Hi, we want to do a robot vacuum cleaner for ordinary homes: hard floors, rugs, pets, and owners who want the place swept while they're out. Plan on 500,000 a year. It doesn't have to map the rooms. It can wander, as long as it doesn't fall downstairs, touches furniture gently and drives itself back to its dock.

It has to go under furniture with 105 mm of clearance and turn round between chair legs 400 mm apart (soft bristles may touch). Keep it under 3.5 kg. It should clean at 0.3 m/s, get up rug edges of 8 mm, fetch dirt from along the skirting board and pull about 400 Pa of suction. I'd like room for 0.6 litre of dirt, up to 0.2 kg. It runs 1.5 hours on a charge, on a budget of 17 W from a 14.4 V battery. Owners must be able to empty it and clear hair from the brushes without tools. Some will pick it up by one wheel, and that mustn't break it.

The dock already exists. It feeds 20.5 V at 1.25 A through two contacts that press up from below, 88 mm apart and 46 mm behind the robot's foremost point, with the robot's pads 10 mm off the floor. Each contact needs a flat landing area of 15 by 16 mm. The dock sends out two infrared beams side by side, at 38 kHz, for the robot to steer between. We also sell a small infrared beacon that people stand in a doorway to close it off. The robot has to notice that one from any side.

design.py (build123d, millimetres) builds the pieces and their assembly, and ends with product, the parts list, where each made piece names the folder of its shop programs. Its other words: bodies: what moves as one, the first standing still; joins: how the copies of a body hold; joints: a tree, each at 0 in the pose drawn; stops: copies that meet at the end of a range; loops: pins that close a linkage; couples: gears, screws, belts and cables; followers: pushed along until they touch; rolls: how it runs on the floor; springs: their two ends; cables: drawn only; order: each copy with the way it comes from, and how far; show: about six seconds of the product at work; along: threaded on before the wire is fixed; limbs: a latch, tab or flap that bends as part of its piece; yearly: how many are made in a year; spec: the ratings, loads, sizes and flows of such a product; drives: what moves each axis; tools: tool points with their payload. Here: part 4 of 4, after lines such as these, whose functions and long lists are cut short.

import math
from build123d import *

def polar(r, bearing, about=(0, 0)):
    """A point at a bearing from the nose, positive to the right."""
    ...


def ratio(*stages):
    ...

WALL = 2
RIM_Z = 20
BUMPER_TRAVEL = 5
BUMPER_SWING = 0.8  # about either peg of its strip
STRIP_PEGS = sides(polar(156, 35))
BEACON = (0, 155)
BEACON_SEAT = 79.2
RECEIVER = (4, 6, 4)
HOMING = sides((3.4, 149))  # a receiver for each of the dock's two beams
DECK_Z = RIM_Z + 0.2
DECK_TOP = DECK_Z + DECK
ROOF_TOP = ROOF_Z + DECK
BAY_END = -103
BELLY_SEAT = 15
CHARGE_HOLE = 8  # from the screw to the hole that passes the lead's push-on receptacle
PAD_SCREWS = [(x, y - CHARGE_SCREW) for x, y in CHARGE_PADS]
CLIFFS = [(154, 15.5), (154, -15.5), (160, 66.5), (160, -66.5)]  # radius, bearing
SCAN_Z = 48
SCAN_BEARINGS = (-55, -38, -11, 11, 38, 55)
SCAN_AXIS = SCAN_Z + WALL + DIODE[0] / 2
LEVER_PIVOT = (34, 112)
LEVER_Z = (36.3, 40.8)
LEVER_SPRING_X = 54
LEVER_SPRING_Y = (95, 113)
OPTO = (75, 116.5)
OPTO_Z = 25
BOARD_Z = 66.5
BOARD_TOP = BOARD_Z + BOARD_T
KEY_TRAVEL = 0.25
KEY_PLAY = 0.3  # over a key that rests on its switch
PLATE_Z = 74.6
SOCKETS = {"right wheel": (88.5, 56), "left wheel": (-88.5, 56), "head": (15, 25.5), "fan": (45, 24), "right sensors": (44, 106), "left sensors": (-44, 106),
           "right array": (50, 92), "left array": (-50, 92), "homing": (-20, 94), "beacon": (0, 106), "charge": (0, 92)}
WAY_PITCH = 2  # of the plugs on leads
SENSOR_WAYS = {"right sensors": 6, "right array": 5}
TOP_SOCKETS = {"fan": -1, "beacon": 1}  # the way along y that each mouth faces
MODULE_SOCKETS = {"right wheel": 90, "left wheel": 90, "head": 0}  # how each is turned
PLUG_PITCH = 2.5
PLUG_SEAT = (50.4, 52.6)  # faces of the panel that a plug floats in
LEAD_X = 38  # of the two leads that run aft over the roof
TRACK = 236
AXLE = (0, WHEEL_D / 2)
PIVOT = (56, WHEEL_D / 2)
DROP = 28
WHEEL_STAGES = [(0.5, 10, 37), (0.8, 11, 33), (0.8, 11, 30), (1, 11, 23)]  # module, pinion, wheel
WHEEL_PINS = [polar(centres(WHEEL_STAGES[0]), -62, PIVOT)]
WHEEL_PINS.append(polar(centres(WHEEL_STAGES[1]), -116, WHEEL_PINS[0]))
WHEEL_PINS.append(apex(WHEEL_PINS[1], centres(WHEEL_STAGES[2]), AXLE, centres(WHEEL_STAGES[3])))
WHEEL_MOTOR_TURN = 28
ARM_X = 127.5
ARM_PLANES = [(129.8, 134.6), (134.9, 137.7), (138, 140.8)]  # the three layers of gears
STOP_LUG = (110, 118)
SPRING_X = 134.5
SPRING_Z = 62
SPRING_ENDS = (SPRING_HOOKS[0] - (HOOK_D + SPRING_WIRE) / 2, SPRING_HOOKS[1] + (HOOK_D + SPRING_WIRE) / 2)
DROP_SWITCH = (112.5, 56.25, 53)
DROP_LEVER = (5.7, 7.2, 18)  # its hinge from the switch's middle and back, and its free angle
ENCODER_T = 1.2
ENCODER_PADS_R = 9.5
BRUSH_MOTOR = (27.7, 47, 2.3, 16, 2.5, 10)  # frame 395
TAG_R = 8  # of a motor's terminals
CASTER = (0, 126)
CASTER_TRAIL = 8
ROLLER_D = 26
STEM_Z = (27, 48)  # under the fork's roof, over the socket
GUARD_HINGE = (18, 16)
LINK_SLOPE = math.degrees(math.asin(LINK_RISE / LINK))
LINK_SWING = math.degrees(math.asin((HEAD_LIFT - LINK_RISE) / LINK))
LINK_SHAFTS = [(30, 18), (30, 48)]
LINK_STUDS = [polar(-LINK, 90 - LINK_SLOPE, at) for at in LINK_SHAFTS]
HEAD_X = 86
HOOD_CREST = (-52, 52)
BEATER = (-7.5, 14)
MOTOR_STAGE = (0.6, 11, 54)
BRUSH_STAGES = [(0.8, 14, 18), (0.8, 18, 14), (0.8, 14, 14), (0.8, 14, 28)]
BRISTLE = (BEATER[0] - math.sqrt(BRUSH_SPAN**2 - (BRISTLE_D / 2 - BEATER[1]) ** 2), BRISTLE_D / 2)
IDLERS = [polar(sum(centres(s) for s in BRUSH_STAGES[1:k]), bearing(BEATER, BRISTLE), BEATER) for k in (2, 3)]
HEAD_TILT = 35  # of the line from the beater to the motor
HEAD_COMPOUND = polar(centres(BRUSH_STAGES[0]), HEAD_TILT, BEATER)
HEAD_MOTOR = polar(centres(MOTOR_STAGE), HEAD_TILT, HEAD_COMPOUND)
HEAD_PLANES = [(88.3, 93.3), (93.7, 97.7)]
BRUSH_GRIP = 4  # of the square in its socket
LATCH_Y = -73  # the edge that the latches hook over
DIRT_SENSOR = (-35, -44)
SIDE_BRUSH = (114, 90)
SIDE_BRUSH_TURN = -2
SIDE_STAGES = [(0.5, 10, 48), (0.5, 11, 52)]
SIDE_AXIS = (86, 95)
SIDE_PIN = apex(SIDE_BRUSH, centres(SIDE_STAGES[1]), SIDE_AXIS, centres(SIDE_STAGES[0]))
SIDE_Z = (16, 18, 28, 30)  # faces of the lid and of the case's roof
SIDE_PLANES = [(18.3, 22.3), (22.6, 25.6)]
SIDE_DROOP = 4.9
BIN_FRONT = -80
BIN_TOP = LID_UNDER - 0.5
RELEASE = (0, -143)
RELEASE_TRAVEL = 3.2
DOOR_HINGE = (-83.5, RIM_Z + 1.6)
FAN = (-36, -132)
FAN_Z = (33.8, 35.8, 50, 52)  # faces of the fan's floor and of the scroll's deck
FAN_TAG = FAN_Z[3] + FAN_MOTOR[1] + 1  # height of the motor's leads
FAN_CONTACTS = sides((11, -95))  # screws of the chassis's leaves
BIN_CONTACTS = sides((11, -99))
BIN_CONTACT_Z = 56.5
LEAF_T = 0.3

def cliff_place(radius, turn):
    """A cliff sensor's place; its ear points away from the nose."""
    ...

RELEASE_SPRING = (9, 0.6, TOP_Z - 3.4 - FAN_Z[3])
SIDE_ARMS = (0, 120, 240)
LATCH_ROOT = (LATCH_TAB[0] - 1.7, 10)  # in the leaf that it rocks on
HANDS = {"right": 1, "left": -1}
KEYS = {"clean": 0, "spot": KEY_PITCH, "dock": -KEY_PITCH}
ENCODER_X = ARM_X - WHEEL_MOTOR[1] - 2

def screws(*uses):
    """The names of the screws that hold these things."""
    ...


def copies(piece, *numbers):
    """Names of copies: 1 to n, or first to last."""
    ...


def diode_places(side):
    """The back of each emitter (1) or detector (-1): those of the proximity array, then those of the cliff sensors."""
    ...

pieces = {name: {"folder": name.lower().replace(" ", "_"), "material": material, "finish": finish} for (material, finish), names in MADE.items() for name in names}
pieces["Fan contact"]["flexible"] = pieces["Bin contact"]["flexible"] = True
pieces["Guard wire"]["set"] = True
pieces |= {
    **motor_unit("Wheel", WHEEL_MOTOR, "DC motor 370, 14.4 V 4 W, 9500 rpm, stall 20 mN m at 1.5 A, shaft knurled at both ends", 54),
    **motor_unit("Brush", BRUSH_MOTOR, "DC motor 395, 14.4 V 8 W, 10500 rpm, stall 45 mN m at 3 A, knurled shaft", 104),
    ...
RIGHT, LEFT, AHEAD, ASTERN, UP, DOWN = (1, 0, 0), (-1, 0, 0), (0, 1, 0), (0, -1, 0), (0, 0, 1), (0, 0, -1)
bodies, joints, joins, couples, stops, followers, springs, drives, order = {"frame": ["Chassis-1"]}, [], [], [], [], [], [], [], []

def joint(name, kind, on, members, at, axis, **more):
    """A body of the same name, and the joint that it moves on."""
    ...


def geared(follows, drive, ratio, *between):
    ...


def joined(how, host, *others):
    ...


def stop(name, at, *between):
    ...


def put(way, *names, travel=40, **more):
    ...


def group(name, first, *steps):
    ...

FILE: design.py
# Wheel modules
for n, (hand, s) in enumerate(HANDS.items(), 1):
    side, arm, wheel, out, inward = hand.capitalize(), f"{hand} suspension", f"{hand} wheel", (s, 0, 0), (-s, 0, 0)
    case, lid, module, cover = (f"{side} {piece}-1" for piece in ("arm", "arm lid", "module", "module cover"))
    pins = [*copies("Short gear pin", 2 * n - 1, 2 * n), f"Long gear pin-{n}"]
    gears = [f"{piece}-{n}" for piece in ("Pinion", "First gear", "Second gear", "Third gear", "Output gear")]
    shafts = [f"{hand} {name}" for name in ("rotor", "first gear", "second gear", "third gear", "wheel")]
    joint(arm, "hinge", "frame", [case, lid, *pins, f"Wheel motor-{n}", f"Encoder board-{n}", f"Wheel bush-{n}", f"Washer-{n + 2}", *screws(f"{hand} arm lid", f"{hand} motor", f"{hand} spring")],
          (s * STOP_LUG[0], *PIVOT), RIGHT, range=[0, DROP], lifted=True)
    joint(wheel, "hinge", arm, [f"Wheel-{n}", f"Tyre-{n}", gears[4], *screws(wheel)], (s * TRACK / 2, *AXLE), LEFT)
    joint(shafts[0], "hinge", arm, [f"Wheel rotor-{n}", gears[0], f"Encoder magnet-{n}"], (s * ARM_X, *PIVOT), LEFT)
    for k, at in enumerate(WHEEL_PINS, 1):
        joint(shafts[k], "hinge", arm, [gears[k]], (s * ARM_PLANES[1][0], *at), LEFT)
    for k in (3, 2, 1, 0):
        geared(shafts[k], shafts[k + 1], -ratio(WHEEL_STAGES[k]), gears[k], gears[k + 1])
    joint(f"{hand} drop switch", "hinge", "frame", [f"Drop lever-{n}"], (s * (DROP_SWITCH[0] - DROP_LEVER[0]), DROP_SWITCH[1] - 3.25 + DROP_LEVER[1], DROP_SWITCH[2] + 2.9), (0, 0, -s),
          range=[0, DROP_LEVER[2]])
    followers.append({"joint": f"{hand} drop switch", "between": [f"Drop lever-{n}", case], "toward": -1})
    stop(arm, 0, case, "Chassis-1")
    stop(arm, DROP, case, cover)
    springs.append({"copy": f"Wheel spring-{n}", "from": ["frame", [s * SPRING_X, SPRING_ENDS[0], SPRING_Z]], "to": [arm, [s * SPRING_X, SPRING_ENDS[1], SPRING_Z]]})
    drives.append({"joint": wheel, "by": [f"Wheel motor-{n}", f"Wheel rotor-{n}"], "rated": 0.2, "peak": 0.56, "speed": 796})
    joined("press", case, *pins, f"Wheel bush-{n}")
    joined("press", f"Wheel rotor-{n}", gears[0], f"Encoder magnet-{n}")
    joined("solder", f"Wheel motor-{n}", f"Encoder board-{n}")
    joined("press", f"Wheel-{n}", f"Tyre-{n}")
    joined("press", cover, f"Drop switch-{n}")
    joined("snap", cover, f"Module plug-{n}")
    order += [
        group(f"{hand} motor", [f"Wheel motor-{n}", f"Wheel rotor-{n}"], put(inward, f"Encoder board-{n}"), put(inward, f"Encoder magnet-{n}"), put(out, gears[0])),
        group(wheel, f"Wheel-{n}", put(out, f"Tyre-{n}")),
        group(f"{hand} arm", case, put(out, f"Wheel bush-{n}"), put(out, *pins), put(inward, f"@{hand} motor", travel=60), put(out, *screws(f"{hand} motor")),
              *[put(out, gears[k]) for k in (4, 3, 1, 2)], put(out, lid), put(out, *screws(f"{hand} arm lid")), put(inward, f"@{wheel}", travel=50), put(inward, *screws(wheel), travel=50)),
        group(f"{hand} module", module, put(UP, f"@{hand} arm", travel=90), put(UP, cover, travel=50), put(UP, *screws(f"{hand} module cover"), travel=50),
              put(UP, f"Drop switch-{n}", f"Drop lever-{n}"), put(UP, f"Module plug-{n}"), put(UP, f"Wheel spring-{n}", path=[[4.8 * s, 0, 0], [0, 0, 30]]),
              put(out, f"Washer-{n + 2}"), put(out, *screws(f"{hand} spring"))),
    ]

# Caster
joint("caster", "hinge", "frame", ["Caster fork-1", "Caster stem-1", "Caster axle-1", "Caster ring-1"], (*CASTER, STEM_Z[1] - 6), UP)
joint("caster roller", "hinge", "caster", ["Caster roller-1"], (0, CASTER[1] - CASTER_TRAIL, ROLLER_D / 2), LEFT)
joined("press", "Caster fork-1", "Caster stem-1", "Caster axle-1")
order.append(group("caster", "Caster fork-1", put(DOWN, "Caster stem-1"), put(UP, "Caster ring-1"), put(DOWN, "Caster roller-1"), put(RIGHT, "Caster axle-1", travel=50)))

# Cleaning head
head_pins = copies("Long gear pin", 3, 5)
joint("head lift", "hinge", "frame", ["Link shaft-1", *copies("Head link", 2)], (0, *LINK_SHAFTS[0]), LEFT, range=[LINK_SLOPE - LINK_SWING, LINK_SLOPE + LINK_SWING],
      lifted=True, holds_by="load")  # the head rides on the floor
joint("upper links", "hinge", "frame", ["Link shaft-2", *copies("Head link", 3, 4)], (0, *LINK_SHAFTS[1]), LEFT)
joint("head", "hinge", "head lift", ["Head housing-1", "Head gear case-1", "Head gear lid-1", "Brush motor-1", "Beater cap-1", "Bristle cap-1", "Dirt sensor-1", *head_pins,
                                     *copies("Head pin", 2), *copies("Cap bush", 2), *copies("Gear bush", 2), *screws("hood", "head lid", "brush motor")], (0, *LINK_STUDS[0]), LEFT)
loops = [{"between": ["head", "upper links"], "at": [0, *LINK_STUDS[1]], "axis": list(LEFT)}]
stop("head lift", LINK_SLOPE - LINK_SWING, "Head housing-1", "Head carrier-1")
stop("head lift", LINK_SLOPE + LINK_SWING, "Head housing-1", "Chassis-1")
joint("beater", "hinge", "head", ["Brush shaft-1", "Beater core-1", "Beater vanes-1", "Beater gear-1"], (0, *BEATER), LEFT)
joint("bristle brush", "hinge", "head", ["Brush shaft-2", "Bristle core-1", "Bristles-1", "Bristle gear-1"], (0, *BRISTLE), LEFT)
for name, members, at in (("front idler", ["Idler-1"], IDLERS[0]), ("rear idler", ["Idler-2"], IDLERS[1]), ("head compound", ["Head compound gear-1"], HEAD_COMPOUND),
                          ("brush rotor", ["Brush rotor-1", "Head pinion-1"], HEAD_MOTOR)):
    joint(name, "hinge", "head", members, (HEAD_PLANES[0][0], *at), LEFT)
geared("head compound", "beater", -ratio(BRUSH_STAGES[0]), "Head compound gear-1", "Beater gear-1")
geared("brush rotor", "head compound", -ratio(MOTOR_STAGE), "Head pinion-1", "Head compound gear-1")
geared("front idler", "beater", -1 / ratio(BRUSH_STAGES[1]), "Idler-1", "Beater gear-1")
geared("rear idler", "front idler", -1 / ratio(BRUSH_STAGES[2]), "Idler-2", "Idler-1")
geared("bristle brush", "rear idler", -1 / ratio(BRUSH_STAGES[3]), "Bristle gear-1", "Idler-2")
drives.append({"joint": "beater", "by": ["Brush motor-1", "Brush rotor-1"], "rated": 0.045, "peak": 0.23, "speed": 8600})
LATCH_FLEX = 7
joint("guard", "hinge", "head", ["Brush guard-1", *copies("Guard wire", 4), *copies("Guard latch", 2)], (0, *GUARD_HINGE), RIGHT, range=[0, 80], lifted=True,
      after={f"{hand} latch": LATCH_FLEX for hand in HANDS}, holds_by=["Guard latch-2", "Head housing-1"])
limbs = [{"name": f"{hand} latch", "of": f"Guard latch-{n}", "box": [[-6, LATCH_Y - 6, 0], [6, LATCH_ROOT[0], 30]], "at": [0, *LATCH_ROOT], "axis": list(RIGHT),
          "range": [0, LATCH_FLEX]} for n, hand in enumerate(HANDS, 1)]
joined("press", "Head gear case-1", *head_pins, *copies("Gear bush", 2), "Head pin-1")
joined("press", "Head housing-1", "Head pin-2")
joined("press", "Link shaft-1", *copies("Head link", 2))
joined("press", "Link shaft-2", *copies("Head link", 3, 4))
joined("snap", "Head carrier-1", "Module plug-3")
joined("glue", "Head carrier-1", "Bin seal-1")
joined("glue", "Head housing-1", "Dirt sensor-1")
joined("press", "Brush rotor-1", "Head pinion-1")
joined("overmould", "Brush shaft-1", "Beater core-1")
joined("overmould", "Beater core-1", "Beater vanes-1")
joined("overmould", "Brush shaft-2", "Bristle core-1")
joined("press", "Bristle core-1", "Bristles-1")
joined("press", "Beater cap-1", "Cap bush-1")
joined("press", "Bristle cap-1", "Cap bush-2")
joined("stake", "Brush guard-1", *copies("Guard wire", 4))
joined("snap", "Brush guard-1", *copies("Guard latch", 2))
BRUSH_WAY = [[-BRUSH_GRIP - 0.2, 0, 0], [0, 0, -60]]
order += [
    group("beater cap", "Beater cap-1", put(RIGHT, "Cap bush-1")),
    group("bristle cap", "Bristle cap-1", put(RIGHT, "Cap bush-2")),
    group("beater", "Brush shaft-1", put(RIGHT, "Beater core-1", travel=180), put(LEFT, "Beater vanes-1", travel=180), put(LEFT, "@beater cap")),
    group("bristle brush", "Brush shaft-2", put(RIGHT, "Bristle core-1", travel=180), put(LEFT, "Bristles-1", travel=180), put(LEFT, "@bristle cap")),
    group("guard", "Brush guard-1", put(DOWN, *copies("Guard wire", 4)), put(RIGHT, "Guard latch-1"), put(LEFT, "Guard latch-2")),
    group("brush motor", ["Brush motor-1", "Brush rotor-1"]),
    group("head case", "Head gear case-1", put(LEFT, *copies("Gear bush", 2)), put(RIGHT, *head_pins), put(LEFT, "@brush motor", travel=60), put(RIGHT, *screws("brush motor")), put(RIGHT, "Head pinion-1")),
    group("head", "Head housing-1", put(UP, "Dirt sensor-1"), put(RIGHT, "@head case", travel=60), put(RIGHT, *screws("hood")),
          *[put(RIGHT, gear) for gear in ("Beater gear-1", "Idler-1", "Idler-2", "Bristle gear-1", "Head compound gear-1", "Head gear lid-1")], put(RIGHT, *screws("head lid")),
          put(DOWN, "@beater", path=BRUSH_WAY), put(DOWN, "@bristle brush", path=BRUSH_WAY), put(DOWN, "@guard"), put(RIGHT, "Head pin-1"), put(LEFT, "Head pin-2"),
          put(RIGHT, "Head link-1", "Head link-3"), put(LEFT, "Head link-2", "Head link-4")),
    group("head module", "Head carrier-1", put(ASTERN, "Bin seal-1"), put(UP, "@head", travel=70), put(RIGHT, *copies("Link shaft", 2), travel=220), put(UP, "Module plug-3")),
]

# Side brush
tufts = copies("Side tuft", 3)
joint("side brush", "hinge", "frame", ["Side output gear-1", "Side brush hub-1", "Side brush arms-1", *tufts], (*SIDE_BRUSH, SIDE_Z[0]), UP)
joint("side compound", "hinge", "frame", ["Side compound gear-1"], (*SIDE_PIN, SIDE_PLANES[1][0]), UP)
joint("side rotor", "hinge", "frame", ["Side rotor-1", "Pinion-3"], (*SIDE_AXIS, SIDE_Z[3]), UP)
geared("side compound", "side brush", -ratio(SIDE_STAGES[1]), "Side compound gear-1", "Side output gear-1")
geared("side rotor", "side compound", -ratio(SIDE_STAGES[0]), "Pinion-3", "Side compound gear-1")
drives.append({"joint": "side brush", "by": ["Side motor-1", "Side rotor-1"], "rated": 0.03, "peak": 0.16, "speed": 2400})
joined("press", "Side gear case-1", "Short gear pin-5")
joined("press", "Side rotor-1", "Pinion-3")
joined("press", "Side brush hub-1", "Side brush arms-1")
joined("snap", "Side output gear-1", "Side brush hub-1")  # ramped both ways, so that the brush pulls off
joins += [["Side brush arms-1", tuft, "overmould"] for tuft in tufts]
order += [
    group("side motor", ["Side motor-1", "Side rotor-1"], put(DOWN, "Pinion-3")),
    group("side module", "Side gear case-1", put(DOWN, "Short gear pin-5"), put(UP, "@side motor"), put(DOWN, *screws("side motor")), put(DOWN, "Side compound gear-1"),
          put(DOWN, "Side output gear-1"), put(DOWN, "Side gear lid-1"), put(DOWN, *screws("side lid"))),
    group("side arms", "Side brush arms-1", *[put((*polar(math.cos(math.radians(SIDE_DROOP)), SIDE_BRUSH_TURN + turn), -math.sin(math.radians(SIDE_DROOP))), tuft, travel=60)
                                              for turn, tuft in zip(SIDE_ARMS, tufts)]),
    group("side brush", "Side brush hub-1", put(UP, "@side arms")),
]

# Bin and fan
joint("bin", "slide", "frame", ["Bin shell-1", "Bin floor-1", "Fan scroll-1", "Fan floor-1", "Fan motor-1", "Filter frame-1", "Filter mat-1", "Release spring-1", *copies("Bin contact", 2),
                                *screws("bin floor", "fan floor", "scroll", "bin contacts", "fan motor")], (0, BIN_FRONT, RIM_Z), ASTERN, range=[0, 90], comes_out=True,
      after={"bin release": RELEASE_TRAVEL}, holds_by=["Bin release-1", "Top cover-1"])
joint("bin release", "slide", "bin", ["Bin release-1"], (*RELEASE, BIN_TOP), DOWN, range=[0, RELEASE_TRAVEL])
stop("bin release", 0, "Bin release-1", "Bin shell-1")
stop("bin release", RELEASE_TRAVEL, "Bin release-1", "Fan scroll-1")
springs.append({"copy": "Release spring-1", "from": ["bin", [*RELEASE, FAN_Z[3]]], "to": ["bin release", [*RELEASE, FAN_Z[3] + RELEASE_SPRING[2]]]})
joint("bin door", "hinge", "bin", ["Bin door-1"], (0, *DOOR_HINGE), LEFT, range=[0, 95], after={"bin release": RELEASE_TRAVEL, "bin": 90}, holds_by=["Bin door-1", "Bin shell-1"])
joint("fan", "hinge", "bin", ["Impeller-1", "Fan rotor-1"], (*FAN, FAN_Z[2]), DOWN)
drives.append({"joint": "fan", "by": ["Fan motor-1", "Fan rotor-1"], "rated": 0.0048, "peak": 0.016, "speed": 100800})
joined("press", "Fan rotor-1", "Impeller-1")
joined("overmould", "Filter mat-1", "Filter frame-1")
joined("snap", "Fan scroll-1", "Filter frame-1")  # a detent with ramps, so that the filter pulls out
order += [
    group("fan motor", ["Fan motor-1", "Fan rotor-1"]),
    group("fan", "Fan scroll-1", put(UP, "@fan motor"), put(DOWN, *screws("fan motor")), put(DOWN, "Impeller-1")),
    group("filter", "Filter mat-1", put(UP, "Filter frame-1")),
    group("bin", "Bin shell-1", put(DOWN, *copies("Bin contact", 2), travel=60), put(DOWN, *screws("bin contacts"), travel=50), put(DOWN, "Bin release-1", travel=70),
          put(DOWN, "Release spring-1", travel=70), put(DOWN, "@fan", travel=60), put(DOWN, *screws("scroll"), travel=50), put(DOWN, "Fan floor-1"), put(DOWN, *screws("fan floor")),
          put(AHEAD, "@filter", travel=70), put(DOWN, "Bin door-1", travel=50), put(DOWN, "Bin floor-1", travel=50), put(DOWN, *screws("bin floor"), travel=50)),
]

# Bumper
BUMPER_ROCK = STRIP_PEGS[0][0] * math.sin(math.radians(BUMPER_SWING))  # how far its middle goes back when it is hit on one side
joint("bumper", "turn-slide", "frame", ["Bumper-1", "Window-1", "Bumper strip-1", "Beacon lens-1", "Beacon cap-1", "Beacon mirror-1", "Beacon holder-1", "Beacon receiver-1", *screws("strip", "beacon")],
      (0, STRIP_PEGS[0][1], DECK_Z), ASTERN, about=list(UP), range={"slide": [0, BUMPER_TRAVEL], "turn": [-BUMPER_SWING, BUMPER_SWING]}, after={"bumper.slide": BUMPER_ROCK})
stop("bumper.slide", 0, "Bumper strip-1", "Chassis-1")
stop("bumper.slide", BUMPER_TRAVEL, "Bumper-1", "Chassis-1")
for n, (hand, s) in enumerate(HANDS.items(), 1):
    lever = f"{hand.capitalize()} lever-1"
    joint(f"{hand} lever", "hinge", "frame", [lever], (s * LEVER_PIVOT[0], LEVER_PIVOT[1], LEVER_Z[0]), (0, 0, -s), range=[0, 5])
    followers.append({"joint": f"{hand} lever", "between": [lever, "Bumper-1"], "toward": -1})
    springs.append({"copy": f"Lever spring-{n}", "from": ["frame", [s * LEVER_SPRING_X, LEVER_SPRING_Y[0], sum(LEVER_Z) / 2]],
                    "to": [f"{hand} lever", [s * LEVER_SPRING_X, LEVER_SPRING_Y[1], sum(LEVER_Z) / 2]]})
joined("glue", "Bumper-1", "Window-1")
joined("glue", "Beacon cap-1", "Beacon lens-1", "Beacon mirror-1")
joined("glue", "Beacon holder-1", "Beacon receiver-1")
order += [
    group("receiver", "Beacon holder-1", put(UP, "Beacon receiver-1")),
    group("beacon cap", "Beacon cap-1", put(DOWN, "Beacon mirror-1")),
    group("bumper", "Bumper-1", put(AHEAD, "Window-1", travel=140), put(UP, "Beacon lens-1"), put(DOWN, "@receiver", travel=70), put(DOWN, *screws("beacon"), travel=70), put(UP, "@beacon cap")),
]

# Keys, board and sensors
for n, (key, piece) in enumerate(zip(KEYS, ("Clean key-1", "Ring key-1", "Ring key-2")), 1):
    joint(f"{key} key", "slide", "frame", [piece, f"Key plunger-{n}"], (0, KEYS[key], PLATE_Z), DOWN, range=[-KEY_PLAY, KEY_TRAVEL],
          holds_by=[f"Key plunger-{n}", f"Key switch-{n}"])  # a key only rests on its plunger, which does not rise with it
    stop(f"{key} key", -KEY_PLAY, piece, "Centre cap-1" if KEYS[key] else "Button plate-1")
    stop(f"{key} key", KEY_TRAVEL, f"Key plunger-{n}", f"Key switch-{n}")
joined("solder", "Main board-1", *copies("Key switch", 3), *copies("Contact spring", 6), *copies("Module socket", 3), "Speaker-1")  # their legs pass through the board and are not drawn
joined("glue", "Main board-1", *copies("Lamp well", 3))
joins += [["Board shield-1", well, "glue"] for well in copies("Lamp well", 3)]
scanners = copies("Infrared emitter", 6) + copies("Infrared detector", 6) + copies("Homing receiver", 2)
joined("glue", "Proximity holder-1", *scanners)  # sensors are fixed in their pockets with hot melt
for n, c in enumerate(CLIFFS, 1):
    diodes = f"Infrared emitter-{n + 6}", f"Infrared detector-{n + 6}"
    joined("glue", f"Cliff baffle-{n}", f"Cliff housing-{n}", *diodes)
    order += [group(f"baffle {n}", f"Cliff baffle-{n}", put(tuple(cliff_place(*c).y_axis.direction), *diodes)), group(f"cliff {n}", f"Cliff housing-{n}", put(UP, f"@baffle {n}"))]
joined("snap", "Top cover-1", "Faceplate-1")
order += [
    group("array", "Proximity holder-1", put(UP, *scanners)),
    group("board", "Main board-1", *[put(UP, f"Key switch-{n}", f"Key plunger-{n}") for n in (1, 2, 3)], put(UP, "Speaker-1", *copies("Lamp well", 3)), put(DOWN, *copies("Contact spring", 6), *copies("Module socket", 3))),
    *[group(f"{hand} lever", f"{hand.capitalize()} lever-1", put(ASTERN, f"Lever spring-{n}")) for n, hand in enumerate(HANDS, 1)],
    {"put": ["Chassis-1"]},
    *[put(UP if n < 3 else (*polar(1, turn), 0), f"@cliff {n}", travel=70) for n, (_, turn) in enumerate(CLIFFS, 1)],
    put(UP, *copies("Bump sensor", 2), travel=60), put(UP, *screws("cliffs", "optos"), travel=60),
    put(UP, "@right lever", travel=50), put(UP, "@left lever", travel=50), put(UP, *copies("Washer", 2)), put(UP, *screws("levers"), travel=50),
    put(UP, "@array"), put(UP, *screws("scan posts", "scan ends")),
    put(DOWN, *copies("Charging pad", 2)), put(DOWN, *screws("pads")), put(UP, *copies("Fan contact", 2)), put(UP, *screws("fan contacts")),
    put(UP, "@board"), put(UP, *screws("board", "board posts")), put(UP, "Board shield-1"),
    put(DOWN, "@right module", travel=80), put(DOWN, "@left module", travel=80), put(DOWN, *screws("modules")),
    put(DOWN, "@head module", travel=70), put(DOWN, *screws("carrier"), travel=50), put(DOWN, "@side module", travel=60), put(DOWN, *screws("side module")),
    put(ASTERN, "@bin", travel=100),
    put(UP, "Top cover-1", travel=70), put(UP, *screws("top cover")),
    put(UP, "Clean key-1"), put(UP, "Button plate-1"), put(UP, *screws("button plate")), put(UP, *copies("Ring key", 2)), put(UP, "Centre cap-1"),
    put(AHEAD, "@bumper", travel=180), put(DOWN, "Bumper strip-1"), put(DOWN, *screws("strip")),
    put(UP, "Faceplate-1"),  # once the beacon's lead is plugged in through the hatch
    put(DOWN, "Battery-1", travel=60), put(DOWN, "@caster", travel=60), put(DOWN, "Bottom cover-1"), put(DOWN, *screws("bottom cover")),
    put(DOWN, "@side brush"),
]


def lead(d, colour, *way, s=1):
    """A cable through stations (body, point, direction), mirrored to the left if s is -1."""
    return {"d": d, "finish": f"{colour} plastic", "through": [[body, [s * p[0], *p[1:]], [s * v[0], *v[1:]]] for body, p, v in way]}


def twisted(colour, place, socket, ways, *way, s=1):
    """A diode's two leads, from its legs along one way to two of a socket's ways; the black one is its return."""
    aside = lambda p, v, k: tuple(Vector(p) + Vector(v).cross(Vector(1, 1, 1)).normalized() * k)
    back = tuple(-place.z_axis.direction)
    return [lead(0.7, wire, ("frame", aside(place.position, back, k), back), *[(body, aside(p, v, 0.35 * k), v) for body, p, v in way], sensor_way(socket, n, s), s=s)
            for k, wire, n in zip((1, -1), (colour, "black"), ways)]


def plug(socket, dx=0, dy=0):
    """Where a lead ends: in a module's plug, in a socket on the board or in one under it."""
    x, y = SOCKETS[socket]
    if socket in MODULE_SOCKETS:
        return "frame", (x + dx, y + dy, BOARD_Z - 5), UP
    if socket in TOP_SOCKETS:
        return "frame", (x + dx, y + dy, BOARD_TOP + 0.8), (0, -TOP_SOCKETS[socket], 0)
    return "frame", (x + dx, y + dy, BOARD_Z), UP


def sensor_way(socket, n, s):
    """The ways count from the left, on both sides."""
    return plug(socket, s * WAY_PITCH * (n - (SENSOR_WAYS[socket] + 1) / 2))


def wheel_way(u, v):
    """A lead's way through the panel into a wheel's plug, in pitches from its middle. From astern its rows are: motor, drop switch, Hall supply, Hall signals."""
    return under_plug("right wheel", 1.2 * u, 1.8 * v), plug("right wheel", PLUG_PITCH * u, PLUG_PITCH * v)


def under_plug(socket, dx=0, dy=0):
    x, y = SOCKETS[socket]
    return "frame", (x + dx, y + dy, PLUG_SEAT[1]), UP


def round_rim(r, z, *bearings):
    return [("frame", (*polar(r, b), z), (*polar(1, b - 90), 0)) for b in bearings]


# Rails: 14.4 V (12 to 16.8 V), 2.5 A running and 7.7 A with every motor stalled, from the pack through two bronze contact springs and the 8 A fuse F1;
#   two more springs carry its thermistor.
#   3.3 V 0.6 A for the controller, radio, lamps and sensors, from regulator U2.
#   Charge: 20.5 V 1.25 A from the dock's pads, through fuse F2 and diode D1 to the step-down charger U6, which holds 1 A and 16.8 V by itself.
#   The dock powers it, so it wakes a flat pack; U1 reads the charge current, and ends the charge by that and by the thermistor.
# Wheel motors, limited to 1 A: H-bridges U3 and U4, two leads each, and a grey four-core for both Hall signals and their supply. Drop switches: inputs of U1, on the wheel's plug.
# Brush motor, 3 A: switch Q3 with its driver Q8 and Q9, a shunt and two leads, each on two ways of the head's plug. Side motor, 0.7 A: switch Q4, a shunt and two contact springs.
# Fan, 2 A: switch Q5, a shunt, two leads and the bin's contacts. U1 switches off a motor whose shunt shows a stall.
# Cliff, proximity and dirt sensors: inputs of U1, two leads to each diode or disc; Q7 pulses the emitters. Bump, beacon and homing sensors: inputs of U1, a three-core each.
#   The bump sensors take their 3.3 V from Q7 as well.
# U1 stops all drives at the centre key or either drop switch.
cables = []

for hand, s in HANDS.items():
    arm = f"{hand} suspension"
    cables += [
        *[lead(1, colour, (arm, (ENCODER_X - ENCODER_T, *polar(ENCODER_PADS_R, WHEEL_MOTOR_TURN + 13 * k, PIVOT)), LEFT), *wheel_way(*way), s=s)
          for k, colour, way in ((-2.5, "red", (-0.5, -1.5)), (0, "grey", (0, 1)), (2.5, "black", (0.5, -1.5)))],
        *[lead(1, "blue", ("frame", (DROP_SWITCH[0] - 6.4, PIVOT[0] + k, DROP_SWITCH[2] + 3), LEFT), ("frame", (96, PIVOT[0] + k, 52.5), (-0.5, 0, -1)), ("frame", (92.5, PIVOT[0] + k, 49), LEFT),
               *wheel_way(math.copysign(0.5, -k), -0.5), s=s) for k in (-0.6, 0.6)],
        lead(1.4, "red" if s > 0 else "black", *[("frame", (PAD_SCREWS[0][0] + CHARGE_HOLE - 1, PAD_SCREWS[0][1], z), UP) for z in (BELLY_SEAT, DECK_TOP)],
             ("frame", (42, 104, 31), (-1, -1, 0)), ("frame", (18, 92, 38), (-1, 0, 0.6)), plug("charge", 1), s=s),
        lead(1.4, "purple", ("frame", (OPTO[0] - 3.8, OPTO[1] - 3.1, OPTO_Z + 6), ASTERN), ("frame", (65, 105, 40), (-0.6, 0, 1)), ("frame", (52, 105, 48), (-1, 0, 0.3)), sensor_way("right sensors", 4, s), s=s),
        lead(1.4, "green", ("frame", (s * HOMING[0][0], HOMING[0][1] - RECEIVER[1] / 2, SCAN_Z + WALL + 2), ASTERN), ("frame", (s - 8, 132, 56), (-0.3, -1, 0)), ("frame", (s - 11, 104, 55), ASTERN),
             plug("homing", s)),
    ]
    for j, colour in ((s, "white"), (-s, "yellow")):  # emitters, detectors
        *array, front, _, outer, _ = diode_places(j)
        cables += [
            *twisted(colour, front, "right sensors", (2 if j == s else 1, 5), ("frame", (41 + j, 140, 42), (0, -1, 1)), ("frame", (41 + j, 118, 50), ASTERN), s=s),
            *twisted(colour, outer, "right sensors", (2 if j == s else 6, 5), *round_rim(161, 38 + j, CLIFFS[2][1] + 3 * j - 3, 58), ("frame", (116, 104, 45 + j), (-1, 0.8, 0.2)),
                     ("frame", (80, 116, 48 + j), LEFT), ("frame", (56, 110, 50 + j), (-1, -0.4, 0.2)), s=s),
        ]
        for k, (turn, place) in enumerate(zip(SCAN_BEARINGS[3:], array[3:])):  # along the rim, then in under the board
            z = SCAN_AXIS + 1.3 * k + 2 * (j > 0)
            rim = round_rim(151 - 1.5 * k, z, *range(turn - 7, 27, -12)) if k else []
            cables += twisted(colour, place, "right array", (1 if j == s else 2 + k, 5), *rim, *[("frame", (52 + 2 * k, y, z + 1), ASTERN) for y in (122, 102)], s=s)
for s, colour in ((1, "red"), (-1, "black")):
    tag, over, (x, y), (u, v) = polar(s * TAG_R, HEAD_TILT, HEAD_MOTOR), ROOF_TOP + 2.4 + s * 0.8, FAN_CONTACTS[s < 0], BIN_CONTACTS[s < 0]
    cables += [
        lead(1.4, colour, ("head", (HEAD_X - BRUSH_MOTOR[1] - 2, *tag), LEFT), ("head", (26, 14 + 3 * s, 36 + 2 * s), (-1, 0.4, -0.4)), under_plug("head", 2 - s), plug("head", 2 - s)),
        lead(0.9, colour, ("head", (DIRT_SENSOR[0] + s / 2, DIRT_SENSOR[1] + 6 + 2 * s, HOOD_CREST[1] + 0.3), AHEAD), ("head", (DIRT_SENSOR[0] + 3 + s / 2, -28, HOOD_CREST[1] - 1), (0.3, 1, -0.4)),
             ("head", (s / 2 - 10, 0, 36), (1, 1, -0.2)), under_plug("head", -3, -0.8 * s), plug("head", -3, -0.8 * s)),
        lead(1.3, colour, ("frame", (x + 2, y + 3, BOARD_Z + LEAF_T + 0.65), (1, 0.3 * (s < 0), 0)), *([("frame", (11, y + 5.5, over + 1.5), RIGHT)] if s < 0 else []),
             ("frame", (26, y + 4 - s, ROOF_TOP + 8.2), RIGHT), ("frame", (LEAD_X, BAY_END + 18, over + 2), AHEAD), ("frame", (LEAD_X, -46, over), AHEAD), ("frame", (LEAD_X, 2, over), AHEAD),
             ("frame", (42 + s, 14, BOARD_TOP + 1.4), (0.5, 1, 0)), plug("fan", s)),
        lead(1.2, colour, ("bin", (u - 3, v, BIN_CONTACT_Z - 0.9), LEFT), ("bin", (u - 8, v - 9, BIN_CONTACT_Z - 0.9), (-0.5, -1, 0)),
             ("bin", (FAN[0] + 17, FAN[1] - s * TAG_R + 3, 64), (0, -0.3, 1)), ("bin", (FAN[0] + 11, FAN[1] - s * TAG_R, FAN_TAG), LEFT), ("bin", (FAN[0] + 1.2, FAN[1] - s * TAG_R, FAN_TAG), LEFT)),
    ]
# The beacon's lead hangs in a loop, which lets its plug be drawn up through the hatch
cables.append(lead(1.6, "white", ("bumper", (*BEACON, BEACON_SEAT), DOWN), ("bumper", (*BEACON, BEACON_SEAT - 5), DOWN), ("frame", (12, 144, 60), (1, -1, -0.3)), ("frame", (20, 128, 58), ASTERN),
                   ("frame", (4, 126, 63), (-1, 0, 0.7)), ("frame", (0, 115, BOARD_TOP + 1.5), ASTERN), plug("beacon")))

product = {
    "name": "Robot vacuum cleaner",
    "yearly": 500000,
    "pieces": pieces,
    "bodies": bodies,
    "joins": joins,
    "joints": joints,
    "stops": stops,
    "loops": loops,
    "couples": couples,
    "followers": followers,
    "limbs": limbs,
    "springs": springs,
    "drives": drives,
    "rolls": {"along": list(AHEAD), "wheels": [["right wheel", "Tyre-1"], ["left wheel", "Tyre-2"], ["caster roller", "Caster roller-1"]]},
    "tools": [{"on": "Bin floor-1", "at": [0, -115, RIM_Z], "payload_kg": 0.2}],
    "cables": cables,
    "order": order,
    "show": [
        {"move": {"clean key": KEY_TRAVEL}, "seconds": 0.3},
        {"move": {"clean key": 0}, "light": True, "seconds": 0.3},
        {"move": {"roll": 450, "side brush": 1080, "beater": 2160, "fan": 3600, "head lift": 8}, "seconds": 2, "steady": True},
        {"move": {"roll": 455, "bumper.slide": BUMPER_TRAVEL, "side brush": 1260, "beater": 2520, "fan": 4200, "head lift": 0}, "seconds": 0.4, "steady": True},
        {"move": {"roll": 250, "bumper.slide": 0, "caster": 180, "side brush": 1800, "beater": 3600, "fan": 6000}, "seconds": 1, "steady": True},
        {"move": {"right suspension": DROP, "left suspension": DROP}, "seconds": 0.5},
        {"move": {"right suspension": 0, "left suspension": 0}, "seconds": 0.4},
        {"move": {"bin release": RELEASE_TRAVEL}, "seconds": 0.3},
        {"move": {"bin": 70}, "seconds": 0.6},
        {"move": {"bin": 0}, "seconds": 0.5},
        {"move": {"bin release": 0}, "seconds": 0.2},
    ],
    "spec": {"size": [340, 340, 92], "grams": 3070, "volts": 14.4, "watts": 17, "run_hours": 1.5,
             "flows": [{"of": "air", "bar": 0.004, "in": [0, -23, 5], "out": [-16, -156, 44], "bore": 1.5}]},
}
